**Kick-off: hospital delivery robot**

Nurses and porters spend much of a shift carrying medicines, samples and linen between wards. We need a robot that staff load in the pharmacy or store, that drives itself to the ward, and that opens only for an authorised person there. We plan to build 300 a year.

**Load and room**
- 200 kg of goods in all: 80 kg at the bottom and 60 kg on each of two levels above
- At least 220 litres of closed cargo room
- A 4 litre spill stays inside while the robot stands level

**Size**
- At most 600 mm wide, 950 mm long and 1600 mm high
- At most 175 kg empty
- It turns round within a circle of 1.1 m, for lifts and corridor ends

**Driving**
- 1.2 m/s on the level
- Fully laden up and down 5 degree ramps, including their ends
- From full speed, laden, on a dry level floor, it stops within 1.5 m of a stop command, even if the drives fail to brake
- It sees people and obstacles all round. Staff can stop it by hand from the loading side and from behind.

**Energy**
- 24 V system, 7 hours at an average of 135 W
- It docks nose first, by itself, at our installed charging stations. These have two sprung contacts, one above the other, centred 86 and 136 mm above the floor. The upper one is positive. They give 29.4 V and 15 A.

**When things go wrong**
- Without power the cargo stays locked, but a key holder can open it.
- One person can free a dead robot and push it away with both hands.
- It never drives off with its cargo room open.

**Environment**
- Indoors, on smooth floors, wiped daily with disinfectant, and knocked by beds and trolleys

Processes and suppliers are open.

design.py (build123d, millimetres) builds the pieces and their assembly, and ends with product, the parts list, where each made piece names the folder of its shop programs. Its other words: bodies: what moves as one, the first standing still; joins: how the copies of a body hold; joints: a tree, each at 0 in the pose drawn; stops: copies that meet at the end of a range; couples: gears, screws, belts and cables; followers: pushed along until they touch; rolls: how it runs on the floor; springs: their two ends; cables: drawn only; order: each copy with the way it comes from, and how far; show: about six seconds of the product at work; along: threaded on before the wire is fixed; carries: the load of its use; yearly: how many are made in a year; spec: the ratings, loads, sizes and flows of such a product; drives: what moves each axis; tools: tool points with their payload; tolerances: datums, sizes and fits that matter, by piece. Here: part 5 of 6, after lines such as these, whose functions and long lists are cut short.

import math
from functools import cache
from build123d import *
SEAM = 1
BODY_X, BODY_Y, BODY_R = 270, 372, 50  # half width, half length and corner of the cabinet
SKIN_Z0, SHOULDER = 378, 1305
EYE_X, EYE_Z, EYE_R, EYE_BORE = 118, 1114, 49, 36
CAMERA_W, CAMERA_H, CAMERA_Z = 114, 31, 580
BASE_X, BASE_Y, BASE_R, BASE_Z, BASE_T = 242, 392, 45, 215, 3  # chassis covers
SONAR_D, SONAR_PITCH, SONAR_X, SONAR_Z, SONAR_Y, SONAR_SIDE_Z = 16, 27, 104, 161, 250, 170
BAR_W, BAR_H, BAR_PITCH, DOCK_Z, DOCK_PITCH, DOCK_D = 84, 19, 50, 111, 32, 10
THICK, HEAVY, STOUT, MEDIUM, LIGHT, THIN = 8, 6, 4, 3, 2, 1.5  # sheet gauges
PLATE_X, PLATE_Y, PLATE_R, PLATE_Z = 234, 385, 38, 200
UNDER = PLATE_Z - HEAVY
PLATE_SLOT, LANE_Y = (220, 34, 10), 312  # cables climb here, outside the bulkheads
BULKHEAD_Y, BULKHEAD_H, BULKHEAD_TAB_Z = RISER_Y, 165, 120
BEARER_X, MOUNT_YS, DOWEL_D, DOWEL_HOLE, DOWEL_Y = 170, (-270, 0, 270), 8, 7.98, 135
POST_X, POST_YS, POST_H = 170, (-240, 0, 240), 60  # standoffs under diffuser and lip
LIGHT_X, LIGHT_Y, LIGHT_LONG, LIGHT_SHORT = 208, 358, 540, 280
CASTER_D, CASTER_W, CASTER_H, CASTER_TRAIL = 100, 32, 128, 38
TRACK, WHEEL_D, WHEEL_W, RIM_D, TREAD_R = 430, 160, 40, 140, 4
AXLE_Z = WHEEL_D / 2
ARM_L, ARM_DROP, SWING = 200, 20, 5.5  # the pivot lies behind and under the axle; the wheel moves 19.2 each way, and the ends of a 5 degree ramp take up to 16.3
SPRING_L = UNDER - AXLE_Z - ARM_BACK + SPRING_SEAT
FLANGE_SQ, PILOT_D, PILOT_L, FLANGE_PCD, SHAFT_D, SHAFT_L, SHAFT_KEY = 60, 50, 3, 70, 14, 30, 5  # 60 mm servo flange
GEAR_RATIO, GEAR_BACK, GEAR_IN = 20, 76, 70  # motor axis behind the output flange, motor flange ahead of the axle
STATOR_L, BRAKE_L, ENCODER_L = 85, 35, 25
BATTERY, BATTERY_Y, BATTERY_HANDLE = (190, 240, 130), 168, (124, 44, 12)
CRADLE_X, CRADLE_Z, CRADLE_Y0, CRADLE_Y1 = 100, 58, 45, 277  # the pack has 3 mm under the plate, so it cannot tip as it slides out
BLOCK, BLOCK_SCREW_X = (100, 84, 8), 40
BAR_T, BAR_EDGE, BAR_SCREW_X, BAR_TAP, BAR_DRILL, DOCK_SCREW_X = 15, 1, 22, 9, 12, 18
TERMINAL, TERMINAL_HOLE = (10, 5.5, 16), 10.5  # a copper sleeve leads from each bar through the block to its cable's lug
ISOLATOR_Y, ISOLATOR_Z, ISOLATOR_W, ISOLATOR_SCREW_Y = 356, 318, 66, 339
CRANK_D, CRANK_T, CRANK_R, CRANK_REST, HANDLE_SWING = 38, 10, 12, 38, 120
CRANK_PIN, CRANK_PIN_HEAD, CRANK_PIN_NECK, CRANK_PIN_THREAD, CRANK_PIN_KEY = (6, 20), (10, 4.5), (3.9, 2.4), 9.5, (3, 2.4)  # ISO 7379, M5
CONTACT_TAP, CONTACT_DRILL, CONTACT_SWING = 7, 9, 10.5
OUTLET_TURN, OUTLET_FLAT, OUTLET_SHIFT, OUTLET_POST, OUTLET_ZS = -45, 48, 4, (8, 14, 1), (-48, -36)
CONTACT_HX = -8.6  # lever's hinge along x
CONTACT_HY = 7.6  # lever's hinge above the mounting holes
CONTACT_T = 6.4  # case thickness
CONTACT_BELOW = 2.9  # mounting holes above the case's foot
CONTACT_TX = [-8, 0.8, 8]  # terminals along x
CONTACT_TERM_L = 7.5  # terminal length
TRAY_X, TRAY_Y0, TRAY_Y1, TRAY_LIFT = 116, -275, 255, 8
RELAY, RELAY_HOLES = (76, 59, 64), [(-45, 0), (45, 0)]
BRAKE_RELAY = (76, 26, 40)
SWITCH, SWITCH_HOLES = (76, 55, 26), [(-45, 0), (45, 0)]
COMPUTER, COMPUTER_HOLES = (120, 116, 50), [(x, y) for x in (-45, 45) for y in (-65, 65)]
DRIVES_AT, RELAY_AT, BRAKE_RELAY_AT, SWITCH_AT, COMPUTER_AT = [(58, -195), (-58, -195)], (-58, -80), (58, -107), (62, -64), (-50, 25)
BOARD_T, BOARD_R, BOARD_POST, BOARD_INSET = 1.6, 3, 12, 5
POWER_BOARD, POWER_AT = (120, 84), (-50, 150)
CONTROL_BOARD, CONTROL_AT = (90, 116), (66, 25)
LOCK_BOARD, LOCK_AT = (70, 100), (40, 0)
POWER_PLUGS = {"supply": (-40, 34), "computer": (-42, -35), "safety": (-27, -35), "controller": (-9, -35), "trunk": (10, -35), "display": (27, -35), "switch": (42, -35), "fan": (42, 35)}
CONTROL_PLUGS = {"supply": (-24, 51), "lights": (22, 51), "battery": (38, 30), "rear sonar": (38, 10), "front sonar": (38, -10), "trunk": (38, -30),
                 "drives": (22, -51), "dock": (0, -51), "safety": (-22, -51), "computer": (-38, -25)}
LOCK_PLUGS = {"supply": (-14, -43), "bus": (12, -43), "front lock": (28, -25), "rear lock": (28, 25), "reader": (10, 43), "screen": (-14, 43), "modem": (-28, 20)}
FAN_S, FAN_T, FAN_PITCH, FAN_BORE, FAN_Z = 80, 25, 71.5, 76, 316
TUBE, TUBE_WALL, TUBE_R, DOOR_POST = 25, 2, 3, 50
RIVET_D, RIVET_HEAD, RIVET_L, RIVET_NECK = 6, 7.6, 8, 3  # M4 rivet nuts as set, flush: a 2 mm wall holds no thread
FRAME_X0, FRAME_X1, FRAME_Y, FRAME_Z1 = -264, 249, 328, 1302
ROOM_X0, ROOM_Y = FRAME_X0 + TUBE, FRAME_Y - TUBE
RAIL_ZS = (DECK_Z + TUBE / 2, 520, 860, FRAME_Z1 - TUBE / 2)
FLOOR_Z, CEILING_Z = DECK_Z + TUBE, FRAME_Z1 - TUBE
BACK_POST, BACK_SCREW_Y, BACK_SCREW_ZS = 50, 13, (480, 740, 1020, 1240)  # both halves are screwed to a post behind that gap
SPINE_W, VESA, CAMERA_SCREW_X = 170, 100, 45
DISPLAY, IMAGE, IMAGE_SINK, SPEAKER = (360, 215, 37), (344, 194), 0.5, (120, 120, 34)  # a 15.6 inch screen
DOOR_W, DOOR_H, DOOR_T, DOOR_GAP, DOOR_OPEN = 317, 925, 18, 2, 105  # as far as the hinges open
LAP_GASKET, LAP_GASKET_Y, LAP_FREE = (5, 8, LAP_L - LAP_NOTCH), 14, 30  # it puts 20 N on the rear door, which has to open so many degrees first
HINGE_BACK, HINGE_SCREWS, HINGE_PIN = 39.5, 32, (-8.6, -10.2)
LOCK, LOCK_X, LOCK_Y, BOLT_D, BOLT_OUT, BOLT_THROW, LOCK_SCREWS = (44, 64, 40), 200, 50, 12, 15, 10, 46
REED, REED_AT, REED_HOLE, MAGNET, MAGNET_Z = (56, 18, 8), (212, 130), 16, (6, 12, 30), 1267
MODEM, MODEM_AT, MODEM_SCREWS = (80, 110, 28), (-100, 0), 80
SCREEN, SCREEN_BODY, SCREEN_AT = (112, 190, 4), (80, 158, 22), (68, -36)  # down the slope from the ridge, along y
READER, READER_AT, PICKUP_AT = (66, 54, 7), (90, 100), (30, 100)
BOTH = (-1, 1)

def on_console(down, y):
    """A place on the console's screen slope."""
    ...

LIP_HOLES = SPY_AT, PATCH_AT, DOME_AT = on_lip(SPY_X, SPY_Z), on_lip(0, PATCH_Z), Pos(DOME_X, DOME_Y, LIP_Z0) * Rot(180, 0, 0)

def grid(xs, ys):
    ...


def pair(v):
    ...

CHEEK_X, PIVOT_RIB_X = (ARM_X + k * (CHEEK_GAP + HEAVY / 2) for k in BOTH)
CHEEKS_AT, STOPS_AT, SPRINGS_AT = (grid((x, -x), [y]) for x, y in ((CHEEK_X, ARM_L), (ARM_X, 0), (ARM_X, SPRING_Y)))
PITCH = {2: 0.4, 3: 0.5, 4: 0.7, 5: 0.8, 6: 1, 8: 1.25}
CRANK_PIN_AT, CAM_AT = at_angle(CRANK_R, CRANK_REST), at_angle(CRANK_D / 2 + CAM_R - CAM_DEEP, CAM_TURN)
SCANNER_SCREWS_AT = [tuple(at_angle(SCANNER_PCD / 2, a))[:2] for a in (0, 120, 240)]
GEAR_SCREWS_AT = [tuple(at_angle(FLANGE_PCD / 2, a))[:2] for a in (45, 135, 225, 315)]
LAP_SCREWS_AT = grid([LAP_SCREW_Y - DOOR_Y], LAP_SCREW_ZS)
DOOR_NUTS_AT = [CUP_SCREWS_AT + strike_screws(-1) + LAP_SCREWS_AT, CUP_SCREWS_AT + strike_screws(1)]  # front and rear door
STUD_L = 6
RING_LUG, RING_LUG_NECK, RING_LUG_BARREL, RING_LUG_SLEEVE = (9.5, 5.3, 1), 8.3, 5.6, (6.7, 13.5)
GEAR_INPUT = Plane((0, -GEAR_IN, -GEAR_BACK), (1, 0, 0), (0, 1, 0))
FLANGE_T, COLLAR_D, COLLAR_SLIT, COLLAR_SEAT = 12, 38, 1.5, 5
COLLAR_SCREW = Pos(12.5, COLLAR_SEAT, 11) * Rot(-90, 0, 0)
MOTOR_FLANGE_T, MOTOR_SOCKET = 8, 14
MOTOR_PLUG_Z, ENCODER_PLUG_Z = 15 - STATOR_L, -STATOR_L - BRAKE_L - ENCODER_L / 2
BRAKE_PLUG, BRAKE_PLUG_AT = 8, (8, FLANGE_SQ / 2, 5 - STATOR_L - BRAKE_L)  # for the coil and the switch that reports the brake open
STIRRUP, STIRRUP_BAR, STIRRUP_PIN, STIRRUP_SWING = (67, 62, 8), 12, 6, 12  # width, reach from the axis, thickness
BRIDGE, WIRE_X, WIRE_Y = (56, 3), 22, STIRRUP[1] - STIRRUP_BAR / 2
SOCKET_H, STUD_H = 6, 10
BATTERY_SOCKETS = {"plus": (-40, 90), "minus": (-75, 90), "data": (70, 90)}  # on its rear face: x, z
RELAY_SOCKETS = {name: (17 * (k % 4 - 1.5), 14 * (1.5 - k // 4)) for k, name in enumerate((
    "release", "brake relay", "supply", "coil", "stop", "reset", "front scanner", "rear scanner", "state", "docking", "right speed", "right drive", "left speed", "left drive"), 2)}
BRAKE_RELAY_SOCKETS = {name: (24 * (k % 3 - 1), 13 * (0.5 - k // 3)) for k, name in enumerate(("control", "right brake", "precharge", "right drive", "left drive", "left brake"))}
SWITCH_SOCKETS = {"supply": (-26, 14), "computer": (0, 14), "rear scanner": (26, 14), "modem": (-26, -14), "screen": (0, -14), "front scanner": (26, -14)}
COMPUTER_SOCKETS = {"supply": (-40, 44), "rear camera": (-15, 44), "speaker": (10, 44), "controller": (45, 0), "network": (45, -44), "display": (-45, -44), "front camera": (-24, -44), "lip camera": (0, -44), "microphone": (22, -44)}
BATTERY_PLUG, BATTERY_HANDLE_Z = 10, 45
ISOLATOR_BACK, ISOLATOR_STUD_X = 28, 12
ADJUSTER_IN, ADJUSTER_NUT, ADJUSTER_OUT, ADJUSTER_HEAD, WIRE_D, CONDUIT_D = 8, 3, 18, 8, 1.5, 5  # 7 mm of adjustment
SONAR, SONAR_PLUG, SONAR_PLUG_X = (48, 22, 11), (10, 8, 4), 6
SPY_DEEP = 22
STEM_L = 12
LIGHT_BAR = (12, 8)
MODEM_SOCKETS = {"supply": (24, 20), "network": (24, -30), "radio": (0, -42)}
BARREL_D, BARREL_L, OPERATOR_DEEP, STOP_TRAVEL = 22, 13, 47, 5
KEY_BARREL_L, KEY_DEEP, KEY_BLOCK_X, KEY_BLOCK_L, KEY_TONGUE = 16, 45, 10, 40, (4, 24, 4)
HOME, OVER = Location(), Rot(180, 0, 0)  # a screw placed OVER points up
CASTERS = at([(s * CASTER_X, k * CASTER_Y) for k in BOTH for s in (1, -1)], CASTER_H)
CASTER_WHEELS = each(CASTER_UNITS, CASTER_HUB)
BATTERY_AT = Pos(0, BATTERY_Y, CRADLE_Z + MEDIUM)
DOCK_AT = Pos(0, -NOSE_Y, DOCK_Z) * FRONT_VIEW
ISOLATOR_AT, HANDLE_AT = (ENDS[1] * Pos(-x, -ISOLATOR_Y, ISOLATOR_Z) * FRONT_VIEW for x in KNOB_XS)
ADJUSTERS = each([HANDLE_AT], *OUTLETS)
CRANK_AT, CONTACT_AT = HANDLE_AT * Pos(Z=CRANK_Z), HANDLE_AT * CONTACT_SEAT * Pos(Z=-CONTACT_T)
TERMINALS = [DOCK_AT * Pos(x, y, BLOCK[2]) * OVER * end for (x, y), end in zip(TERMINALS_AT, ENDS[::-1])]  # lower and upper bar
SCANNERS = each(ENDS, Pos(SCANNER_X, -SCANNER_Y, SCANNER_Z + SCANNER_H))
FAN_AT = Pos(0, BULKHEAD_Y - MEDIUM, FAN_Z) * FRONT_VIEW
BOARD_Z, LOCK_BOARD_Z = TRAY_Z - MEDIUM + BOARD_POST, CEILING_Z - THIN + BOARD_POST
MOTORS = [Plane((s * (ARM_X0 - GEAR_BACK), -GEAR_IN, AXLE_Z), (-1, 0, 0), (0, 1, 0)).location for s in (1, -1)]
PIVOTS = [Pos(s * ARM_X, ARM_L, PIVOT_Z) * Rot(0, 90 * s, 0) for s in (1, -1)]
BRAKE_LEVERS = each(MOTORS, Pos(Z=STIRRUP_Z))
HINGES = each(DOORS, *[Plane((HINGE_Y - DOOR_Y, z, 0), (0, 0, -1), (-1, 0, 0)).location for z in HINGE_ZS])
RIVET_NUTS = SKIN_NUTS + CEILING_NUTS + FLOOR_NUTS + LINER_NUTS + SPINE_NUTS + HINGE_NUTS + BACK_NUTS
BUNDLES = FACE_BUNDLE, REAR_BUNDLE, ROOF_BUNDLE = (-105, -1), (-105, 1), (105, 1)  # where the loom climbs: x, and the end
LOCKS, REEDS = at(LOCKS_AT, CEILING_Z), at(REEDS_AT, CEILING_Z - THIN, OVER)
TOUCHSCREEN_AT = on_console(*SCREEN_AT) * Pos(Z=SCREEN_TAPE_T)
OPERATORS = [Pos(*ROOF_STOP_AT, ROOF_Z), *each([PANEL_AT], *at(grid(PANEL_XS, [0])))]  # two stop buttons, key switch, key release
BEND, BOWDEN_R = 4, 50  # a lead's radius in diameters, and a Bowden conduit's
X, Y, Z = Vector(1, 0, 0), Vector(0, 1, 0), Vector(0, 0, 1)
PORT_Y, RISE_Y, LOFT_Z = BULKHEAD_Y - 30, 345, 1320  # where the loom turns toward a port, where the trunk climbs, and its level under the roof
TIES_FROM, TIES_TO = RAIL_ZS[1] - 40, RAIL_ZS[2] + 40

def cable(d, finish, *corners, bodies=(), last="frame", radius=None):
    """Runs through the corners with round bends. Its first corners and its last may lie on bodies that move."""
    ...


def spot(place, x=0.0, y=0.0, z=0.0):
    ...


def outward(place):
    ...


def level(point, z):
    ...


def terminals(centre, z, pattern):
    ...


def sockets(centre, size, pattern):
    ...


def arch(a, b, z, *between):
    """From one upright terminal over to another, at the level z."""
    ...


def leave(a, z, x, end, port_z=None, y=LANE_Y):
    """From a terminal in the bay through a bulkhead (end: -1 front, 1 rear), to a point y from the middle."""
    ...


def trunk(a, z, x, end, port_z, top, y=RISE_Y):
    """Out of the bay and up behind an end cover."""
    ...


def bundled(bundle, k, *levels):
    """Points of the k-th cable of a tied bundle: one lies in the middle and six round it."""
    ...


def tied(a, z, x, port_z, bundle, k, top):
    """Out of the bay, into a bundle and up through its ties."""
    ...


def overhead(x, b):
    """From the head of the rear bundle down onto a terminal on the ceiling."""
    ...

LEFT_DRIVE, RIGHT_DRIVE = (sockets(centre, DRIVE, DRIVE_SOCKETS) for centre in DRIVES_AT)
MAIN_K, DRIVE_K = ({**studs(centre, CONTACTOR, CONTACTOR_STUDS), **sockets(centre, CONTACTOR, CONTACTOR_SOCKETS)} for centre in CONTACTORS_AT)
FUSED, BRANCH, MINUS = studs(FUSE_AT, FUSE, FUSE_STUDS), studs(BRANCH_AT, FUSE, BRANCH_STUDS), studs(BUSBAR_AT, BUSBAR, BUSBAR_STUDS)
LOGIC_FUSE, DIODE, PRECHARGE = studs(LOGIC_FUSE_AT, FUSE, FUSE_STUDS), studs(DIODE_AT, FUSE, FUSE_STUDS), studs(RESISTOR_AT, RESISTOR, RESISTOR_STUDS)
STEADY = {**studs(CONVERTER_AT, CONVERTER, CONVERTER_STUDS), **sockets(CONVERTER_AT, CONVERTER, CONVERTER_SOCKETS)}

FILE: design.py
SAFETY, NET, PC = sockets(RELAY_AT, RELAY, RELAY_SOCKETS), sockets(SWITCH_AT, SWITCH, SWITCH_SOCKETS), sockets(COMPUTER_AT, COMPUTER, COMPUTER_SOCKETS)
BRAKING = sockets(BRAKE_RELAY_AT, BRAKE_RELAY, BRAKE_RELAY_SOCKETS)
POWER, CONTROL = (terminals(centre, BOARD_Z + BOARD_T, plugs) for centre, plugs in ((POWER_AT, POWER_PLUGS), (CONTROL_AT, CONTROL_PLUGS)))
LOFT, RADIO = terminals(LOCK_AT, LOCK_BOARD_Z + BOARD_T, LOCK_PLUGS), terminals(MODEM_AT, CEILING_Z + MODEM[2] + SOCKET_H, MODEM_SOCKETS)
PACK = {name: spot(BATTERY_AT, x, BATTERY[1] / 2 + BATTERY_PLUG, z) for name, (x, z) in BATTERY_SOCKETS.items()}
ISOLATED, UNSWITCHED = (spot(ISOLATOR_AT, x, 0, -ISOLATOR_BACK - 6) for x in pair(ISOLATOR_STUD_X))
BAR_MINUS, BAR_PLUS = (spot(place, RING_LUG_NECK + RING_LUG_SLEEVE[1], 0, TERMINAL[2] + RING_LUG_BARREL / 2) for place in TERMINALS)
DOCK_LEAD, ANTENNA_LEAD, LIP_CAMERA_LEAD = spot(DOCK_AT), spot(PATCH_AT, z=-STEM_L), spot(SPY_AT, z=-SPY_DEEP)
SCANNER_LEADS = [spot(place, z=SOCKET_H + STOUT) for place in SCANNERS]
ROOF_STOP_LEAD = spot(OPERATORS[0], 5, 12, -OPERATOR_DEEP)
STOP_IN, STOP_OUT = (spot(OPERATORS[1], 5, y, -28) for y in pair(19))
KEY_COMMON, KEY_ON, KEY_RESET = (spot(OPERATORS[2], s * KEY_BLOCK_X, -KEY_BLOCK_L / 2, z) for s, z in ((-1, -31), (1, -31), (1, -24)))
BOWDEN_ENDS = [spot(OPERATORS[3], 0, BARREL_D / 2 - 2, z) for z in (-30, -22)]
HANDLE_LEAD = [spot(CONTACT_AT, CONTACT_TX[1], -CONTACT_BELOW - CONTACT_TERM_L - out, CONTACT_T / 2) for out in (24, 0)]  # its two cores part to the outer tabs, common and NC
DISPLAY_FOOT, SPEAKER_FOOT = EYE_Z - DISPLAY[1] / 2, EYE_Z - SPEAKER[1] / 2
SONAR_BACK_Y, SONAR_BACK_X = (side - BASE_T - SONAR[2] - SONAR_PLUG[2] for side in (BASE_Y, BASE_X))
SONAR_LOOP_Z = CASTER_D + 10  # an end cover's leads hang higher than the caster wheels that swing under them

LIGHT_Z, BOWDEN_X = PLATE_Z + LIGHT_BAR[1] / 2, (CRADLE_X + CHEEK_X - HEAVY / 2) / 2
RED, BLACK, ORANGE, GREY, YELLOW, BLUE = (f"{colour} plastic" for colour in ("red", "black", "orange", "grey", "yellow", "blue"))


def screen_lead(y):
    return [spot(TOUCHSCREEN_AT, 0, y, -SCREEN_BODY[2] - out) for out in (24, 0)]


def motor_cables(motor, drive, s, hand):
    """Forward from the motor in a free loop, and up the front lane."""
    plug, encoder = (spot(motor, 0, FLANGE_SQ / 2 + MOTOR_SOCKET, z) for z in (MOTOR_PLUG_Z, ENCODER_PLUG_Z))
    brake = spot(motor, *BRAKE_PLUG_AT) + BRAKE_PLUG * Z
    return [*(cable(d, finish, a, level(a, low), (s * x, -LANE_Y, low), (s * x, -LANE_Y, high), level(b, high), b, bodies=[f"{hand} arm"] * 2)
              for d, finish, a, b, x, low, high in ((9, ORANGE, plug, drive["motor"], 63, 162, 288), (6, "green plastic", encoder, drive["encoder"], 78, 148, 276))),
            cable(4, YELLOW, brake, level(brake, 136), (brake.X, -PORT_Y + 20, 136), (s * 88, -LANE_Y, 136), *leave(BRAKING[f"{hand} brake"], 282, s * 88, -1)[::-1], bodies=[f"{hand} arm"] * 3)]


def brake_wire(k, hand, z):
    """A Bowden wire from a brake's lever to the release's crank, and its conduit from the brake's bridge, back along the battery's left side, to an adjuster."""
    lever, bridge = spot(BRAKE_LEVERS[k], -WIRE_X, WIRE_Y, STIRRUP[2] / 2), spot(MOTORS[k], -WIRE_X, WIRE_Y, -STATOR_L)
    mouth, seat = (spot(ADJUSTERS[k], z=out) for out in (-ADJUSTER_IN, ADJUSTER_OUT - ADJUSTER_HEAD + 2))
    pin = spot(HANDLE_AT * Pos(CRANK_PIN_AT), z=OUTLET_ZS[k])  # the wire ends in a swaged eye round the crank pin
    down = outward(ADJUSTERS[k])
    way = [bridge + 35 * Y, (BOWDEN_X, CRADLE_Y0 - 25, z), (BOWDEN_X, seat.Y, z), seat + down * ((BOWDEN_X - seat.X) / down.X)]
    return [cable(CONDUIT_D, "black rubber", bridge, *way, seat, bodies=[f"{hand} arm"] * 2, radius=BOWDEN_R),
            cable(WIRE_D, "stainless steel", lever, *way, mouth, pin, bodies=[f"{hand} brake", f"{hand} arm"], last="brake handle", radius=BOWDEN_R)]


def charging_cable(finish, a, z, lug):
    s = math.copysign(1, lug.X)
    return cable(4.5, finish, *leave(a, z, lug.X, -1, FAN_Z), (lug.X, -LANE_Y, lug.Z), (s * 2 * BAR_SCREW_X, -LANE_Y - 15, lug.Z), (s * 2 * BAR_SCREW_X, lug.Y, lug.Z), lug)


def sonar_chain(end, name):
    """In and out of each sensor by plugs: right side, both on the end cover, left side. Each lead hangs in a loop that lets its cover come 90 mm off, where a hand unplugs it."""
    y, x, lane = end * SONAR_BACK_Y, SONAR_X + SONAR_PLUG_X, end * (LANE_Y - 9)
    loop = lambda a, b, z: [a, level(Vector(a), z), level(Vector(b), z), b]
    to_side = lambda s, far: [*loop((s * 182, far, SONAR_SIDE_Z), (s * 210, far, SONAR_SIDE_Z), 100), (s * SONAR_BACK_X, far, SONAR_SIDE_Z)]
    first, second = (end * (SONAR_Y + k) for k in pair(SONAR_PLUG_X))
    near = SONAR_X - SONAR_PLUG_X
    return [cable(4, GREY, *leave(CONTROL[f"{name} sonar"], 290, near, end, 258, abs(lane)), (near, lane, 226), (-SONAR_X, lane, 226), (-SONAR_X, lane, SONAR_SIDE_Z), (-SONAR_X, first, SONAR_SIDE_Z), *to_side(-1, first)),
            cable(4, GREY, (near, y, SONAR_Z), (near, y - end * 20, SONAR_Z), (-near, y - end * 20, SONAR_Z), (-near, y, SONAR_Z)),
            *(cable(4, GREY, (s * x, y, SONAR_Z), *loop((s * x, y - end * 20, SONAR_Z), (s * x, y - end * 56, SONAR_SIDE_Z), SONAR_LOOP_Z), (s * x, second, SONAR_SIDE_Z), *to_side(s, second)) for s in BOTH)]


def end_cables(end, name):
    """The sensors of the front (end -1) or the rear (1)."""
    scanner = SCANNER_LEADS[end > 0]
    scanner_way = lambda a, z, x, top, pin: [*leave(a, z, -end * x, end, 282), Vector(-end * x, end * LANE_Y, top), Vector(scanner.X, end * LANE_Y, top), level(scanner + pin * Y, top), scanner + pin * Y]
    return [cable(4, YELLOW, *scanner_way(SAFETY[f"{name} scanner"], 308, 109, 342, 2)),
            cable(4, BLUE, *scanner_way(NET[f"{name} scanner"], 302, 118, 336, -2)),
            cable(4, BLACK, *trunk(PC[f"{name} camera"], 330, -90, end, 292, CAMERA_Z - 80), (0, end * RISE_Y, CAMERA_Z - 50), (0, end * RISE_Y, CAMERA_Z - CAMERA_H / 2)),
            *sonar_chain(end, name)]


def to_panel(x, z, b):
    """From the head of a bundle past the loudspeaker's side, over it at the level z, and up into an operator."""
    return [(x, b.Y, SPEAKER_FOOT - 40), (x, b.Y, z), level(b, z), b]


def lock_wire(a, lock, z):
    """A Bowden wire from the key release, over the top rail and into a lock's side."""
    b = spot(lock, -LOCK[0] / 2, 18, 34)
    return cable(3, "black rubber", a, level(a, z), (a.X, PORT_Y - 10, z), b - 70 * X, b, radius=BOWDEN_R)


def light_link(s, end):
    return cable(4, GREY, (s * LIGHT_SHORT / 2, end * LIGHT_Y, LIGHT_Z), (s * LIGHT_X, end * LIGHT_Y, LIGHT_Z), (s * LIGHT_X, end * LIGHT_LONG / 2, LIGHT_Z))


# Supply rails
#   battery, 25.2 V (21 to 29.4), 50 Ah, 60 A: pack with its own protection, isolator, 60 A fuse, main contactor; every return ends on the busbar (10 mm2)
#   drive rail, battery voltage, 2 x 25 A at most, 25 A in all on a 5 degree ramp: from the main contactor through the drive contactor to both servo drives (6 mm2 each).
#     47 ohms from the logic fuse precharge the drives, through a contact of the brake relay, so that nothing passes the open contactor in a stop
#   charging, 29.4 V, 15 A: upper bar through a diode and a 20 A fuse to the main fuse, lower bar to the busbar (6 mm2). The bars are dead off the dock, and a flat pack charges with the key off
#   key, battery voltage, 2 A fuse: "on" feeds the main contactor's coil; one step further, against a spring, it resets the safety controller (1.5 mm2)
#   logic, a steady 24 V, 6 A: from the main contactor through a 10 A fuse beside it and the converter to the drives' logic and the power board (1.25 mm2),
#     which has a fuse each for computer, safety controller, controller board and trunk (0.5 mm2)
#   12 V, 3 A: converter on the power board, for face display, Ethernet switch and fan
#   roof, 24 V, 2 A: lock board, for both locks, modem, touchscreen and card reader
# Motors and encoders: each servo drive (40 A peak in the motor) by one orange cable, 3 x 4 mm2, and one green encoder cable
# Brakes, 24 V, 0.4 A each: from each drive's brake output through two force-guided contacts in series in the brake relay (yellow, 4 x 0.5 mm2, with the brake's switch).
#   The relay's mirror contacts and both switches go back to the safety controller, which allows no start after a contact has welded or a brake has stayed open
# Stop buttons: two channels, roof and rear in series, to the safety controller. On a stop the drives brake on a ramp; after 0.8 s at most it drops their enable, the brake relay
#   and the drive contactor, whose mirror contact it reads back through the coil's lead, and the brakes close whatever the drives do. The drives' logic, encoders and CAN stay alive
# Laser scanners: supply, both safe outputs and two pairs of field-select lines on the safety controller (yellow), data on the Ethernet switch (blue)
# Fields: each drive passes its encoder's tracks on to the safety controller, which picks the field by speed and direction and stops on overspeed: 1.26 m/s forward, 0.3 in reverse.
#   It grants the short docking field, which the controller board asks for by switching 24 V onto an input, only under 0.1 m/s
# Brake release: by hand and without current; the knob in the rear of the lip pulls a wire to each brake and stays turned, so that both hands push the cabinet. Its contact keeps the drives off until it is turned back
# Ultrasonic sensors: two RS-485 chains from the controller board. Docking sensor and light bars: controller board
# Drives and battery: CAN from the controller board. Depth cameras, lip camera, microphone, face display and loudspeaker: computer
# Locks and card reader: lock board, on RS-485 from the controller board. Each door's contact lies in series with its bolt switch; the robot moves only while both pairs are closed
# Plugs on the boards, one pin-out to each housing. In the bay: JST VH 2 the 24 V inlet, XH 2 fused 24 V, PH 2 12 V, XH 3 CAN, PH 3 RS-485, XH 4 ultrasonic chains, PH 4 safety controller,
#   XH 5 docking sensor, Micro-Fit 2 light bars. Under the roof: XH 2 fused 24 V, PH 3 RS-485, XH 4 locks, PH 4 card reader
CABLES = [
    cable(6.5, RED, PACK["plus"], PACK["plus"] + 23 * Y, level(PACK["plus"] + 23 * Y, ISOLATOR_Z), UNSWITCHED),
    cable(6.5, RED, ISOLATED, ISOLATED + 35 * X, (FUSED["in"].X, ISOLATED.Y, 280), level(FUSED["in"], 280), FUSED["in"]),
    cable(6.5, RED, *arch(FUSED["out"], MAIN_K["in"], 305)),
    cable(5.5, RED, *arch(MAIN_K["out"], DRIVE_K["in"], 300)),
    cable(6.5, BLACK, *leave(MINUS["battery"], 320, PACK["minus"].X, 1, 280, LANE_Y + 11)[:2], (PACK["minus"].X, PORT_Y - 65, 320), (PACK["minus"].X - 25, PORT_Y - 10, 280),
          (PACK["minus"].X - 25, LANE_Y + 11, 280), (PACK["minus"].X, LANE_Y + 11, UNDER - 5), PACK["minus"] + 25 * Y, PACK["minus"]),
    *(cable(4.5, RED, *arch(DRIVE_K["out"], drive["plus"], z, (-104, 160), (-104, -110))) for drive, z in ((LEFT_DRIVE, 345), (RIGHT_DRIVE, 339))),
    cable(4.5, BLACK, *arch(MINUS["left drive"], LEFT_DRIVE["minus"], 345)),
    cable(4.5, BLACK, *arch(MINUS["right drive"], RIGHT_DRIVE["minus"], 351)),
    cable(3, RED, *arch(LOGIC_FUSE["out"], BRAKING["precharge"] - 3 * X, 325)),
    cable(3, RED, *arch(BRAKING["precharge"] + 3 * X, PRECHARGE["in"], 329)),
    cable(3, RED, *arch(PRECHARGE["out"], DRIVE_K["out"], 288, (0, 252))),
    cable(4.5, RED, *arch(MAIN_K["out"], LOGIC_FUSE["in"], 312)),
    cable(3, RED, *arch(LOGIC_FUSE["out"], STEADY["plus"], 310)),
    cable(3, BLACK, *arch(MINUS["board"], STEADY["minus"], 306)),
    cable(6, BLACK, *arch(STEADY["board"], POWER["supply"], 296)),
    *(cable(4, BLACK, *arch(STEADY["drives"] + s * 3 * X, drive["logic"], 286)) for s, drive in ((1, LEFT_DRIVE), (-1, RIGHT_DRIVE))),
    charging_cable(RED, DIODE["in"], 335, BAR_PLUS),
    charging_cable(BLACK, MINUS["charger"], 357, BAR_MINUS),
    cable(4.5, RED, *arch(FUSED["out"], BRANCH["in"], 272)),
    cable(4.5, RED, *arch(DIODE["out"], BRANCH["charger"], 266)),
    cable(3, BLACK, *arch(MAIN_K["coil"] - 3 * X, MINUS["board"], 293)),
    *motor_cables(MOTORS[0], LEFT_DRIVE, 1, "left"),
    *motor_cables(MOTORS[1], RIGHT_DRIVE, -1, "right"),
    *(cable(4, YELLOW, *arch(drive["brake"], BRAKING[f"{hand} drive"], z)) for hand, drive, z in (("left", LEFT_DRIVE, 276), ("right", RIGHT_DRIVE, 292))),
    cable(5, YELLOW, *arch(SAFETY["brake relay"], BRAKING["control"], 322)),
    *brake_wire(0, "left", 164),
    *brake_wire(1, "right", 156),
    cable(4, YELLOW, *leave(SAFETY["release"], 340, 124, 1, 292, BULKHEAD_Y + 6), *HANDLE_LEAD),
    cable(4, BLACK, *arch(POWER["computer"], PC["supply"], 290)),
    cable(4, BLACK, *arch(POWER["safety"], SAFETY["supply"], 304)),
    cable(4, BLACK, *arch(POWER["controller"], CONTROL["supply"], 278)),
    cable(4, BLACK, *arch(POWER["switch"], NET["supply"], 284)),
    cable(4, BLACK, POWER["fan"], level(POWER["fan"], FAN_Z), (FAN_S / 2 + 14, PORT_Y - 20, FAN_Z), (FAN_S / 2 + 14, BULKHEAD_Y - 12, FAN_Z), spot(FAN_AT, FAN_S / 2, 0, 9)),
    cable(4, YELLOW, *arch(CONTROL["safety"] - 2 * X, SAFETY["docking"], 318)),
    cable(4, YELLOW, *arch(SAFETY["coil"], DRIVE_K["coil"], 314)),
    cable(4, YELLOW, *arch(SAFETY["state"], CONTROL["safety"] + 2 * X, 298)),
    cable(4, YELLOW, *arch(SAFETY["left drive"], LEFT_DRIVE["enable"], 310)),
    cable(4, YELLOW, *arch(SAFETY["right drive"], RIGHT_DRIVE["enable"], 298)),
    *(cable(4, YELLOW, *arch(SAFETY[f"{hand} speed"], drive["speed"], 303)) for hand, drive in (("left", LEFT_DRIVE), ("right", RIGHT_DRIVE))),
    cable(4, GREY, *arch(CONTROL["drives"], LEFT_DRIVE["can out"], 272)),
    cable(4, GREY, *arch(LEFT_DRIVE["can in"], RIGHT_DRIVE["can out"], 280)),
    cable(4, GREY, *leave(CONTROL["battery"], 268, 110, 1)[:2], (110, PORT_Y - 25, 268), (PACK["data"].X, PORT_Y + 5, 256), (PACK["data"].X, LANE_Y + 4, 256), PACK["data"] + 18 * Y, PACK["data"]),
    cable(4, GREY, *leave(CONTROL["dock"], 322, 0, -1), (0, -LANE_Y, DOCK_Z), DOCK_LEAD),
    cable(4, GREY, *arch(CONTROL["computer"], PC["controller"], 284)),
    cable(4, BLUE, *arch(PC["network"], NET["computer"], 290)),
    cable(4, BLACK, *leave(PC["lip camera"], LIP_CAMERA_LEAD.Z, 10, -1), LIP_CAMERA_LEAD + 25 * Y, LIP_CAMERA_LEAD),
    cable(4, BLACK, *leave(PC["microphone"], 298, -12, -1, y=LANE_Y + 13), level(DOME_AT.position, 298), spot(DOME_AT, z=-STEM_L)),
    *end_cables(-1, "front"),
    *end_cables(1, "rear"),
    cable(4, GREY, *leave(CONTROL["lights"], 294, 84, 1, 250), (84, LANE_Y, LIGHT_Z + 2), (84, LIGHT_Y - LIGHT_BAR[0] / 2, LIGHT_Z + 2)),
    light_link(1, 1), light_link(-1, 1), light_link(1, -1),
    cable(4, BLACK, *tied(POWER["display"], 320, -104, 286, FACE_BUNDLE, 6, DISPLAY_FOOT)),
    cable(6, BLACK, *tied(PC["display"], 312, -116, 284, FACE_BUNDLE, 0, DISPLAY_FOOT)),
    cable(4, BLACK, *tied(PC["speaker"], 326, -70, 292, REAR_BUNDLE, 6, TIES_TO), (0, RISE_Y, SPEAKER_FOOT - 50), (0, RISE_Y, SPEAKER_FOOT)),
    cable(4, YELLOW, *tied(SAFETY["stop"], 333, -82, 292, REAR_BUNDLE, 0, TIES_TO), *to_panel(-80, 1184, STOP_IN)),
    cable(4, YELLOW, STOP_OUT, level(STOP_OUT, LOFT_Z), (STOP_OUT.X, PORT_Y - 10, LOFT_Z), (60, ROOF_STOP_LEAD.Y, CEILING_Z + 10), level(ROOF_STOP_LEAD, CEILING_Z + 10), ROOF_STOP_LEAD),
    *(cable(3, RED, *tied(a, z, x, 292, ROOF_BUNDLE, k, TIES_TO), *to_panel(*way)) for a, z, x, k, way in (
        (BRANCH["key"], 292, 118, 6, (68, 1190, KEY_COMMON)), (MAIN_K["coil"] + 3 * X, 292, 106, 5, (64, 1184, KEY_ON)), (SAFETY["reset"], 326, 112, 1, (64, 1184, KEY_RESET)))),
    *(cable(4, finish, *tied(a, z, x, 292, ROOF_BUNDLE, k, TIES_TO), (x, RISE_Y, SPEAKER_FOOT), (x, RISE_Y, LOFT_Z), *rest) for finish, a, z, x, k, rest in (
        (BLACK, POWER["trunk"], 316, 74, 3, overhead(74, LOFT["supply"])), (GREY, CONTROL["trunk"], 308, 81, 4, overhead(81, LOFT["bus"])),
        (BLUE, NET["modem"], 330, 88, 2, overhead(88, RADIO["network"])), (BLUE, NET["screen"], 338, 96, 0, [(96, 60, LOFT_Z), *screen_lead(20)]))),
    cable(4, BLACK, *arch(LOFT["modem"], RADIO["supply"], LOFT_Z + 6)),
    cable(4, BLACK, LOFT["screen"], level(LOFT["screen"], LOFT_Z), *screen_lead(0)),
    cable(4, GREY, LOFT["reader"], level(LOFT["reader"], LOFT_Z - 8), *(spot(on_console(*READER_AT), z=-STEM_L - out) for out in (20, 0))),
    cable(4, BLACK, *(spot(on_console(*PICKUP_AT), z=-SPY_DEEP - out) for out in (0, 20)), *screen_lead(50)),
    *(cable(4, GREY, LOFT[name], level(LOFT[name], CEILING_Z + 32), *(spot(lock, -LOCK[0] / 2 - out, 0, 32) for out in (25, 0))) for name, lock in zip(("front lock", "rear lock"), LOCKS)),
    *(cable(4, GREY, spot(reed, z=-STEM_L), spot(reed, z=-32), spot(lock, REED_AT[0] - LOCK_X, s * LOCK[1] / 2, 32 - THIN)) for s, reed, lock in zip(BOTH, REEDS, LOCKS)),
    *(lock_wire(a, lock, z) for a, lock, z in zip(BOWDEN_ENDS, LOCKS, (LOFT_Z + 14, LOFT_Z + 20))),
    cable(4, BLACK, RADIO["radio"], level(RADIO["radio"], LOFT_Z + 6), (-207, -PORT_Y + 30, LOFT_Z), (-207, -RISE_Y, LOFT_Z), (-207, -RISE_Y, DISPLAY_FOOT - 10), *bundled(FACE_BUNDLE, 3, TIES_TO, TIES_FROM),
          (-135, -RISE_Y - 12, SKIN_Z0 - 20), (-40, -RISE_Y - 12, ANTENNA_LEAD.Z), ANTENNA_LEAD + 20 * Y, ANTENNA_LEAD),
]


# ================================================================ product
def copies(name, count, first=1):
    return [f"{name}-{k}" for k in range(first, first + count)]


def share(k, **counts):
    """The copies that belong to the k-th of several like groups, from how many of each piece one group has."""
    return [copy for name, count in counts.items() for copy in copies(name.replace("_", " "), count, k * count + 1)]


def xyz(v):
    return [round(c, 3) for c in Vector(v)]


def made(material, finish, *names, **more):
    return {name: {"folder": name.lower().replace(" ", "_"), "material": material, "finish": finish, **more} for name in names}


def standard(size, *names):
    return {name: {"bought": size} for name in names}


def unit(title, material, finish, grams, threads=None):
    return {"bought": title, "material": material, "finish": finish, "grams": grams, **({"threads": threads} if threads else {})}


def tapped_at(points, d, z0, z1, frame=HOME, male=False, pitch=None):
    return [{"male": male, "d": d, "pitch": pitch or PITCH[d], "from": xyz(spot(frame, x, y, z0)), "to": xyz(spot(frame, x, y, z1))} for x, y in points]


def standoff(length):
    return unit(f"male-female hexagon standoff M4 x {length} + {STUD_L}, 7 across flats, steel", "steel", "zinc steel", round(0.33 * length + 0.3, 1),
                tapped_at(CENTRE, 4, 0, -STUD_L, male=True) + tapped_at(CENTRE, 4, length, length - min(length - 1.5, 10)))


def joined(how, those, to):
    return [[copy, to, how] for copy in those]


def paired(how, those, to):
    """Shares those out evenly among the copies in to."""
    return [[copy, to[k * len(to) // len(those)], how] for k, copy in enumerate(those)]


def put(names, way=None, travel=30):
    return {"put": [names] if isinstance(names, str) else names, **({"from": xyz(way), "travel": travel} if way else {})}


def lead(names, *moves):
    """Puts pieces that come in by several moves, given from their place outward."""
    return {**put(names), "path": [xyz(move) for move in moves]}


def group(name, *steps):
    return {"group": name, "steps": list(steps)}


def joint(name, kind, on, moves, place, axis, **more):
    return {"name": name, "type": kind, "on": on, "moves": moves, "at": xyz(place), "axis": xyz(axis), **more}


CENTRE, ACROSS = [(0, 0)], 2 * BODY_X * X
NAVY, WHITE, FRAME_GREY, DARK = "#1b2257 plastic", "white plastic", "dark grey paint", "#1c1c1e plastic"
MOTOR = "brushless servo motor, 60 mm flange, 24 V 350 W, 3500 rpm, 0.95 N m, 18 A, with 1.5 N m spring brake, its hand release lever and monitoring switch, and 2500-line encoder"
GEARBOX = f"right-angle planetary gearbox, 60 mm flange, {GEAR_RATIO}:1, 44 N m"
CASTER = "swivel castor, top plate 100 x 85, 100 x 32 polyurethane, 150 kg"
STOP, KEY_SWITCH = "mushroom emergency stop button for a 22 mm hole, latching, twist to release, 2 NC, 24 V 3 A", "panel key switch 22 mm, 3 positions, the third with spring return, 2 NO, 24 V 3 A"
HINGE, FAN = "clip-on concealed hinge with 35 mm cup, self-closing, opens 105 deg", "fan with brushless motor, 80 x 80 x 25, 12 V 2 W, 64 m3/h"
BOLT_LOCK = "spring bolt lock drawn by a geared motor, 24 V 8 W, 40 N, 10 mm throw, locked without power, with bolt switch and pull for a Bowden wire"
RELEASE = "key cylinder for a 22 mm hole that pulls two Bowden wires by 12 mm"
MICROSWITCH = "subminiature microswitch with lever, roller, 20 x 10, 5 A, tab 2.8"
MONITOR = "open-frame monitor 15.6 inch, 12 V 10 W, VESA 100"
BARREL, BARREL_NUT = tapped_at(CENTRE, BARREL_D, -0.5, -BARREL_L, male=True, pitch=1.5), tapped_at(CENTRE, BARREL_D, 0, 6, pitch=1.5)
VESA_THREADS = tapped_at(grid(pair(VESA / 2), pair(VESA / 2)), 4, 0, 8)

PIECES = {
    **made("ABS", WHITE, "End cover", "Rear end cover", "Roof", "Lip", "Front cover", "Rear cover", "Cover boss", "Roof boss", "Floor tub"),
    **made("ABS", NAVY, "Cap", "Band", "Accent", "Side trim"),
    **made("ABS", "#0c0c10 plastic", "Face mask"),
    **made("PC", "clear", "Face window"),
    **made("PC", "#ffc9a0 plastic", "Diffuser"),
    **made("aluminium 5052-H32", "white paint", "Side skin", "Side cover", "Door skin", "Front door liner", "Rear door liner"),
    **made("aluminium 5052-H32", "aluminium", "Electronics tray", "Spine", "Bay lid"),
    **made("aluminium 6061-T6", "aluminium", "Swing arm", "Wheel hub", "Handle body"),
    **made("mild steel S235", FRAME_GREY, "Chassis plate", "Riser", "Bulkhead", "Pivot cheek", "Caster saddle", "Caster rib", "Pivot rib", "Stop post", "Spring post", "Cover lug", "Skirt lug", "Deck", "Battery cradle",
           "Nose bracket", "Isolator bracket", "Operator panel", "Corner post", "Door post", "Back post", "Long rail", "Cross rail", "Floor bearer"),
    **made("mild steel S235", "zinc steel", "Wheel washer", "Inner spacer", "Outer spacer", "Crush sleeve", "Rebound sleeve", "Rebound washer", "Scanner bracket"),
    **made("spring steel", "zinc steel", "Suspension spring"),
    **made("steel C45", "blackened steel", "Bearing housing", "Axle", "Pivot pin", "Coupling hub", "Handle crank"),
    **made("phosphor bronze", "bronze", "Coupling disc"),
    **made("stainless steel 304", "stainless steel", "Liner", "Rear liner", "Cargo floor", "Ceiling", "Shelf", "Shelf rail", "Strike", "Bolt guard", "Lap strip"),
    **made("rubber", "#2a2a2c rubber", "Tyre", "Stop pad", "Rebound pad", "Lid gasket"),
    **made("rubber EPDM", "grey rubber", "Tub seal"),
    **made("foam", "black foam", "Door gasket", "Lap gasket", "Skin pad", "Screen tape"),
    **made("acetal (POM)", "black plastic", "Charging block"),
    **made("copper", "nickel", "Charging bar", "Terminal sleeve"),
    **made("FR4", "green", "Power board", "Controller board", "Lock board"),
    **standard("ISO4762 M2x12", "Switch screw"),
    **standard("ISO4762 M3x6", "Board screw"),
    **standard("ISO4762 M4x8", "Tray screw", "Display screw", "Panel screw", "Unit screw with thread lock"),
    **standard("ISO4762 M4x10", "Scanner screw"),
    **standard("ISO4762 M4x12", "Sensor screw", "Lip screw", "Spine screw"),
    **standard("ISO4762 M4x30", "Fan screw"),
    **standard("ISO4762 M5x10", "Nose screw", "Battery screw", "Isolator bracket screw"),
    **standard("ISO4762 M5x12", "Bracket screw", "Handle screw"),
    **standard("ISO4762 M5x16", "Motor screw", "Collar screw", "Bar screw"),
    **standard("ISO4762 M5x25", "Terminal screw"),
    **standard("ISO4762 M5x40", "Gearbox screw"),
    **standard("ISO4762 M6x10", "Hanger screw"),
    **standard("ISO4762 M6x16", "Housing screw"),
    **standard("ISO4762 M8x12", "Caster screw", "Cabinet screw"),
    **standard("ISO4762 M8x80", "Rebound screw with thread lock"),
    **standard("ISO7380 M4x8", "Lock screw", "Strike screw with thread lock", "Cup screw", "Lap screw"),
    **standard("ISO7380 M4x10", "Ceiling screw", "Liner screw", "Lid screw"),
    "Lug screw": {"bought": "ISO7380 M4x10", "finish": "white paint"},
    **standard("ISO7380 M4x12", "Skin screw", "Hinge screw"),
    **standard("ISO7380 M5x10", "Roof screw"),
    **standard("ISO7380 M5x35", "Cover screw"),
    **standard("ISO7380 M8x16", "Wheel screw with thread lock"),
    **standard("ISO10642 M4x12", "Floor screw"),
    **standard("ISO10642 M6x16", "Deck screw"),
    **standard("ISO7089 M4", "Lip washer"),
    **standard("DIN137 M5", "Bar spring washer", "Terminal spring washer"),
    **standard("ISO2338 5x16", "Bracket dowel", "Crank dowel"),
    **standard("ISO2338 8x16", "Dowel"),
    **standard("CLINCH M4", "Door nut", "Tray nut", "Fan nut", "Panel nut"),
    **standard("CLINCH M5", "Cradle nut"),
    **standard("CLINCH M6", "Riser nut"),
    "Board standoff": {"bought": "STANDOFF M3x12", "material": "hardened stainless steel", "finish": "stainless steel"},  # hard enough to clinch in the stainless ceiling
    **standard("INSERT M5x8", "Insert"),
    **standard("BEARING 6204", "Bearing outer ring", "Bearing inner ring"),
    "Tray standoff": standoff(TRAY_LIFT),
    "Lip standoff": standoff(POST_H),
    **{f"{name} grommet": unit(f"rubber grommet strip for {sheet} mm sheet, {length} long", "rubber", "black rubber", round(length * (sheet + 6) / 360))
       for name, sheet, length in (("Port", MEDIUM, 250), ("Inlet", MEDIUM, 240), ("Rib", HEAVY, 70), ("Slot", HEAVY, 490))},
    "Rivet nut": unit("blind rivet nut M4, countersunk head, sheet 1.5-3, steel", "zinc steel", "zinc steel", 1.1, tapped_at(CENTRE, 4, -RIVET_NECK, -RIVET_L)),
    "Cable tie": unit("cable tie 3.6 x 140 on a self-adhesive mount 19 x 19", "pa66", "natural white nylon", 2),
    "Pivot bush": unit("flanged composite bush 16 x 18 x 17, flange 24", "mild steel strip with sintered bronze and PTFE lining", "tin-plated steel", 8.3),
    "Pin circlip": {**unit("shaft circlip DIN 471 16 x 1, groove 15.2 x 1.1", "spring steel", "blackened spring steel", 0.756), "flexible": True},
    "Bore circlip": {**unit("bore circlip DIN 472 47 x 1.75, groove 49.5 x 1.85", "spring steel", "blackened spring steel", 6.481), "flexible": True},
    "Wheel key": unit("parallel key DIN6885 A 6 x 6 x 20, steel C45", "steel C45", "bright steel", 5.3),
    **{f"{name} washer": unit("heavy washer DIN7349 M4, 12 x 1.6, zinc steel", "mild steel", "zinc steel", 1.24) for name in ("Liner", "Spine")},
    "Lug washer": unit("large or penny washer ISO7093 M4, 12 x 1, zinc steel", "mild steel", "white paint", 0.77),
    "Cover washer": unit("large or penny washer ISO7093 M5, 15 x 1, zinc steel", "mild steel", "zinc steel", 1.21),
    **{f"{name} shim": unit("shim ring 5 x 10 x 0.5, steel, DIN 988", "steel", "bright steel", 0.231) for name in ("Bracket", "Skin")},
    "Ring lug": unit("insulated cable lug with an M5 eye, for 6 mm2", "copper", "tinned copper", 1.6),
    "Caster plate": unit(CASTER, "zinc steel", "zinc steel", 295),
    "Caster fork": unit(CASTER, "zinc steel", "blackened steel", 304),
    "Caster wheel": unit(CASTER, "polyurethane", "#2a2a2c rubber", 198),
    "Gearbox": unit(GEARBOX, "aluminium and steel", "aluminium", 1250, tapped_at(GEAR_SCREWS_AT, 5, 0, -FLANGE_T) + tapped_at(GEAR_SCREWS_AT, 5, 0, FLANGE_T, GEAR_INPUT.location)),
    "Gearbox output": unit(GEARBOX, "hardened steel", "bright steel", 360),
    "Gearbox input": unit(GEARBOX, "hardened steel", "bright steel", 170, tapped_at(CENTRE, 5, -COLLAR_SEAT - COLLAR_SLIT / 2, -18, COLLAR_SCREW)),
    "Motor stator": unit(MOTOR, "aluminium, steel and copper", "black paint", 900),
    "Motor rotor": unit(MOTOR, "steel and magnets", "bright steel", 550),
    "Motor brake": unit(MOTOR, "steel and copper", "dark grey paint", 400),
    "Brake lever": unit(MOTOR, "steel", "zinc steel", 80),
    "Motor encoder": unit(MOTOR, "pa6", "black plastic", 90),
    "Battery": unit("lithium-ion battery pack 25.2 V 50 Ah, 60 A, with handle, protection board, thermistors and CAN", "steel case", "#23456e paint", 9500),
    "Isolator": unit("battery isolator switch 48 V 100 A, panel mount", "pa6", "red plastic", 160, tapped_at(grid(pair(BLOCK_SCREW_X), [0]), 5, 0, BLOCK[2])),
    "Main fuse": unit("bolt-down fuse 32 V 60 A in its holder", "pa6", "black plastic", 60),
    "Branch fuses": unit("two-way blade fuse holder 32 V, with fuses of 20 A and 2 A", "pa6", "black plastic", 45),
    "Logic fuse": unit("bolt-down fuse 32 V 10 A in its holder", "pa6", "black plastic", 55),
    "Charging diode": unit("Schottky diode module 45 V 40 A, insulated base", "copper and epoxy", "black plastic", 70),
    "Converter": unit("DC-DC converter, 18 to 36 V in, 24 V 6.3 A out, two outlets", "aluminium", "aluminium", 320),
    "Precharge resistor": unit("wirewound resistor 47 ohm 25 W in an aluminium case", "aluminium", "#b89b45 paint", 20),
    "Busbar": unit("busbar 100 A with five M6 studs", "brass on pa6", "black plastic", 90),
    "Contactor": unit("DC contactor 100 A with mirror contact, coil 24 V (18 to 32) 2 W with economiser and suppressor", "pbt and copper", "black plastic", 190),
    "Servo drive": unit("servo drive 24 V, 20 A, 40 A peak, CANopen, separate logic supply, brake and encoder outputs, safe torque off", "aluminium", "dark grey paint", 380),
    "Safety relay": unit("safety controller 24 V 4 W, 16 safe inputs, 12 safe outputs, speed monitor for two encoders", "pa6", "yellow plastic", 280),
    "Brake relay": unit("two-channel safety relay module 24 V 1.5 W, force-guided contacts, 3 NO of 6 A and 1 NC", "pa6", "yellow plastic", 110),
    "Ethernet switch": unit("Ethernet switch, 5 ports, 12 V 3 W", "steel", "#23456e paint", 180),
    "Computer": unit("fanless x86 computer 24 V 30 W", "aluminium", "aluminium", 1100),
    "Fan frame": unit(FAN, "pbt, glass-filled", "black plastic", 44),
    "Fan rotor": unit(FAN, "pbt, glass-filled, on a steel ring magnet", "dark grey plastic", 30),
    "Laser scanner": unit("safety laser scanner, 270 degrees, switched fields, 24 V 4 W, Ethernet", "aluminium and pc", DARK, 300, tapped_at(SCANNER_SCREWS_AT, 4, 0, -8)),
    "Ultrasonic sensor": unit("ultrasonic range sensor, two heads, RS-485 in and out on two sockets, 5 V 0.1 W", "abs", "#55575c plastic", 22),
    "Docking sensor": unit("infrared docking sensor, three lenses, 5 V 0.2 W", "abs", DARK, 20, tapped_at(grid(pair(DOCK_SCREW_X), [0]), 4, 0, 6)),
    "Depth camera": unit("stereo depth camera, USB, 5 V 2 W", "aluminium", "#33333d plastic", 130, tapped_at(grid(pair(CAMERA_SCREW_X), [0]), 4, 0, 8)),
    "Button camera": unit("flush-mount camera 18 mm, USB, 5 V 0.5 W", "abs", DARK, 18),
    "Patch antenna": unit("self-adhesive patch antenna 62 x 62, 2.4 GHz", "FR4", "#4f8f55 plastic", 20),
    "Microphone": unit("self-adhesive dome microphone 34 mm, USB, 5 V 0.1 W", "abs", "grey plastic", 10),
    "Card reader": unit("self-adhesive RFID card reader 13.56 MHz, 5 V 0.5 W", "abs", DARK, 30),
    "End light bar": unit(f"LED light bar {LIGHT_SHORT} mm, amber, 24 V 1.5 W", "pc", "#ffb070 plastic", 30),
    "Side light bar": unit(f"LED light bar {LIGHT_LONG} mm, amber, 24 V 3 W", "pc", "#ffb070 plastic", 58),
    "Face display": unit(MONITOR, "steel and glass", "black plastic", 1700, VESA_THREADS),
    "Eye": unit(MONITOR, "glass", WHITE, 1),
    "Loudspeaker": unit("active USB loudspeaker 5 V 3 W, VESA 100", "abs", "black plastic", 320, VESA_THREADS),
    "Touchscreen": unit("panel computer with 7 inch touchscreen, 24 V 6 W, Ethernet", "abs and glass", DARK, 450),
    "Modem": unit("5G and Wi-Fi router 24 V 6 W", "aluminium", "dark grey paint", 320, tapped_at(grid([0], pair(MODEM_SCREWS / 2)), 4, 0, 8)),
    "Lock case": unit(BOLT_LOCK, "steel and copper", "zinc steel", 280, tapped_at(grid([0], pair(LOCK_SCREWS / 2)), 4, 0, 8)),
    "Lock bolt": unit(BOLT_LOCK, "stainless steel", "stainless steel", 33),
    "Door contact": unit("self-adhesive reed contact, 24 V 0.1 A, makes at 12 mm", "abs", WHITE, 10),
    "Door magnet": unit("self-adhesive actuating magnet 30 x 12 x 6 for a reed contact", "ferrite in abs", WHITE, 7),
    "Stop button": unit(STOP, "pa6", "yellow plastic", 14, BARREL),
    "Stop head": unit(STOP, "pa6", "red plastic", 14),
    "Stop nut": unit(STOP, "pa6", "grey plastic", 4, BARREL_NUT),
    "Stop contacts": unit(STOP, "pa6", "grey plastic", 28),
    "Key switch": unit(KEY_SWITCH, "zinc alloy", "chrome", 36, BARREL),
    "Key switch nut": unit(KEY_SWITCH, "pa6", "grey plastic", 3, BARREL_NUT),
    "Key switch contacts": unit(KEY_SWITCH, "pa6", "grey plastic", 20),
    "Release cylinder": unit(RELEASE, "zinc alloy", "chrome", 80, BARREL),
    "Release nut": unit(RELEASE, "brass", "nickel", 14, BARREL_NUT),
    "Brake handle": unit("wing knob 40, brass bush with plain blind bore 8, for a cross pin", "pa6, glass-filled", "dark grey plastic", 14),
    "Knob pin": {**unit("slotted spring pin ISO 8752 2.5 x 16, heavy duty, 4.38 kN", "spring steel", "oiled spring steel", 0.37), "flexible": True},

    "Crank pin": unit("shoulder screw 6 x 20, M5, ISO 7379, 12.9", "alloy steel 12.9", "blackened steel", 8.2, tapped_at(CENTRE, 5, -CRANK_PIN_NECK[1], -CRANK_PIN_THREAD, male=True)),
    "Handle switch": unit(MICROSWITCH, "pbt", "black plastic", 1.3),
    "Handle switch terminals": unit(MICROSWITCH, "brass", "silver-plated", 0.29),
    "Handle switch lever": unit(MICROSWITCH, "stainless steel 301", "stainless steel", 0.25),
    "Wire adjuster": unit("Bowden adjusting screw M6 x 18 with lock nut, for 5 mm conduit", "brass", "nickel", 6, tapped_at(CENTRE, 6, 0, -ADJUSTER_IN, male=True)),
    "Hinge plate": unit("mounting plate for a clip-on hinge, 32 mm screw centres", "mild steel", "nickel-plated steel", 16),
    "Hinge arm": unit(HINGE, "mild steel", "nickel-plated steel", 32),
    "Hinge cup": unit(HINGE, "mild steel", "nickel-plated steel", 19),
    "Door pull": unit("recessed pull 52 x 110 with a finger lip, self-adhesive flange", "abs", "dark grey plastic", 26),
}

HANDED, DOOR_NAMES, DOOR_LINERS = ("left", "right"), ("front", "rear"), ["Front door liner-1", "Rear door liner-1"]
CASTER_NAMES = [f"{end} {hand} caster" for end in DOOR_NAMES for hand in HANDED]
STOP_NAMES = ("roof stop", "rear stop")
BODIES = {"frame": ["Chassis plate-1"], "fan rotor": ["Fan rotor-1"], "brake handle": share(0, Handle_crank=1, Crank_pin=1, Crank_dowel=1, Brake_handle=1, Knob_pin=1), "handle switch": ["Handle switch lever-1"]}
CRANK_STOP = ["Crank dowel-1", "Handle body-1"]
JOINTS = [joint("brake handle", "hinge", "frame", "brake handle", HANDLE_AT.position, outward(HANDLE_AT), range=[0, HANDLE_SWING], holds_by=CRANK_STOP),
          joint("handle switch", "hinge", "frame", "handle switch", spot(CONTACT_AT, CONTACT_HX, CONTACT_HY, CONTACT_T / 2), -outward(CONTACT_AT), range=[0, CONTACT_SWING])]
STOPS = [{"joint": "brake handle", "at": angle, "between": CRANK_STOP} for angle in (0, HANDLE_SWING)]
DRIVES, COUPLES, SPRINGS = [], [], []
for k, (hand, s) in enumerate(zip(HANDED, (1, -1))):
    arm, wheel, rotor, brake = f"{hand} arm", f"{hand} wheel", f"{hand} rotor", f"{hand} brake"
    BODIES[arm] = share(k, Swing_arm=1, Pivot_bush=2, Gearbox=1, Gearbox_screw=4, Motor_stator=1, Motor_brake=1, Motor_encoder=1, Motor_screw=4, Bearing_housing=1, Housing_screw=4,
                        Bearing_outer_ring=2, Outer_spacer=1, Bore_circlip=1)
    BODIES[wheel] = share(k, Gearbox_output=1, Coupling_hub=1, Coupling_disc=1, Axle=1, Bearing_inner_ring=2, Inner_spacer=2, Wheel_key=1, Wheel_hub=1, Tyre=1, Wheel_washer=1, Wheel_screw_with_thread_lock=1)
    BODIES[rotor], BODIES[brake] = share(k, Motor_rotor=1, Gearbox_input=1, Collar_screw=1), share(k, Brake_lever=1)
    JOINTS += [joint(f"{hand} suspension", "hinge", "frame", arm, PIVOTS[k].position, X, range=[-SWING, SWING], holds_by="load"),
               joint(wheel, "hinge", arm, wheel, (s * TRACK / 2, 0, AXLE_Z), X),
               joint(rotor, "hinge", arm, rotor, MOTORS[k].position, s * Y),
               joint(brake, "hinge", arm, brake, BRAKE_LEVERS[k].position, -X, range=[0, STIRRUP_SWING])]
    COUPLES += [{"follows": rotor, "drive": wheel, "ratio": GEAR_RATIO, "between": share(k, Gearbox_input=1, Gearbox_output=1), "unit": True},
                {"follows": brake, "drive": "brake handle", "ratio": STIRRUP_SWING / HANDLE_SWING, "cable": True}]  # the crank's mean ratio
    DRIVES.append({"joint": wheel, "by": share(k, Motor_stator=1, Motor_rotor=1), "rated": 17, "peak": 37, "speed": 1050, "brake": True})
    STOPS += [{"joint": f"{hand} suspension", "at": angle, "between": [f"Swing arm-{k + 1}", pad]} for angle, pad in zip(pair(SWING), share(k, Stop_pad=1, Rebound_pad=1))]
    SPRINGS.append({"copy": f"Suspension spring-{k + 1}", "from": ["frame", [*SPRINGS_AT[k], UNDER]], "to": [arm, [*SPRINGS_AT[k], UNDER - SPRING_L]]})
    STOPS.append({"joint": brake, "at": STIRRUP_SWING, "between": share(k, Brake_lever=1, Motor_brake=1)})
for k, name in enumerate(CASTER_NAMES):
    BODIES[f"{name} fork"], BODIES[f"{name} wheel"] = share(k, Caster_fork=1), share(k, Caster_wheel=1)
    JOINTS += [joint(f"{name} swivel", "hinge", "frame", f"{name} fork", CASTERS[k].position, Z), joint(f"{name} wheel", "hinge", f"{name} fork", f"{name} wheel", CASTER_WHEELS[k].position, X)]
DOOR_NUTS = [copies("Door nut", len(DOOR_NUTS_AT[0])), copies("Door nut", len(DOOR_NUTS_AT[1]), len(DOOR_NUTS_AT[0]) + 1)]
LAP = ["Lap strip-1", "Lap gasket-1", *copies("Lap screw", len(LAP_SCREWS_AT))]
for k, (end, s) in enumerate(zip(DOOR_NAMES, BOTH)):
    door, lock = f"{end} door", f"{end} lock"
    BODIES[door] = [DOOR_LINERS[k], *DOOR_NUTS[k], *share(k, Door_skin=1, Door_pull=1, Door_magnet=1, Strike=1, Bolt_guard=1, Strike_screw_with_thread_lock=2, Hinge_cup=3, Cup_screw=6), *([] if k else LAP)]
    BODIES[f"{end} bolt"] = share(k, Lock_bolt=1)
    first = {lock: BOLT_THROW, **({} if k else {"rear lock": BOLT_THROW, "rear door": LAP_FREE})}
    JOINTS += [joint(lock, "slide", "frame", f"{end} bolt", LOCKS[k].position, Z, range=[0, BOLT_THROW]),
               joint(door, "hinge", "frame", door, spot(HINGES[3 * k], HINGE_PIN[0], 0, HINGE_PIN[1]), s * Z, range=[0, DOOR_OPEN], after=first, holds_by="hand")]
    DRIVES.append({"joint": lock, "by": share(k, Lock_case=1, Lock_bolt=1), "rated": 40, "peak": 60, "speed": 40, "brake": False})
for k, name in enumerate(STOP_NAMES):
    BODIES[name] = share(k, Stop_head=1)
    JOINTS.append(joint(name, "slide", "frame", name, OPERATORS[k].position, -outward(OPERATORS[k]), range=[0, STOP_TRAVEL], holds_by=share(k, Stop_head=1, Stop_button=1)))
JOINTS.append(joint("fan", "hinge", "frame", "fan rotor", FAN_AT.position, Y))
DRIVES.append({"joint": "fan", "by": ["Fan frame-1", "Fan rotor-1"], "rated": 0.004, "peak": 0.008, "speed": 18000, "brake": False})

POSTS, CROSS_RAILS = copies("Corner post", 2) + copies("Door post", 2), copies("Cross rail", 8)
LINERS, END_COVERS = ["Liner-1", "Rear liner-1"], ["End cover-1", "Rear end cover-1"]


def tube_at(place):
    """The tube of the cabinet's frame that a place lies on."""
    x, y, z = place.position
    rail = min(range(4), key=lambda k: abs(RAIL_ZS[k] - z))
    if abs(y) > ROOM_Y - SEAM:
        return f"Door post-{1 + (y > 0)}" if x > FRAME_X1 - DOOR_POST else f"Cross rail-{1 + 4 * (y > 0) + rail}"
    if abs(y) < BACK_POST / 2:
        return "Back post-1"
    return f"Floor bearer-{1 + (x < 0)}" if abs(x) < BEARER_X + TUBE else f"Long rail-{1 + 2 * (x > 0) + rail // 3}"


HANGERS = share(0, Pivot_cheek=2, Pivot_rib=2, Caster_rib=2, Stop_post=2, Spring_post=2, Cover_lug=8, Skirt_lug=4)  # welded under the chassis plate
RIVETED = {f"Rivet nut-{k + 1}": place for k, place in enumerate(RIVET_NUTS)}
JOINS = [
    *joined("weld", copies("Riser", 2) + copies("Bulkhead", 2) + HANGERS + copies("Caster saddle", 4), "Chassis plate-1"),
    *paired("weld", copies("Caster rib", 2) + copies("Pivot rib", 2), copies("Caster saddle", 4)),
    *paired("weld", copies("Bolt guard", 2), copies("Strike", 2)),
    *[[bulkhead, riser, "weld"] for bulkhead in copies("Bulkhead", 2) for riser in copies("Riser", 2)],
    *[[rail, post, "weld"] for k in range(2) for rail in share(k, Cross_rail=4) for post in POSTS[k::2]],
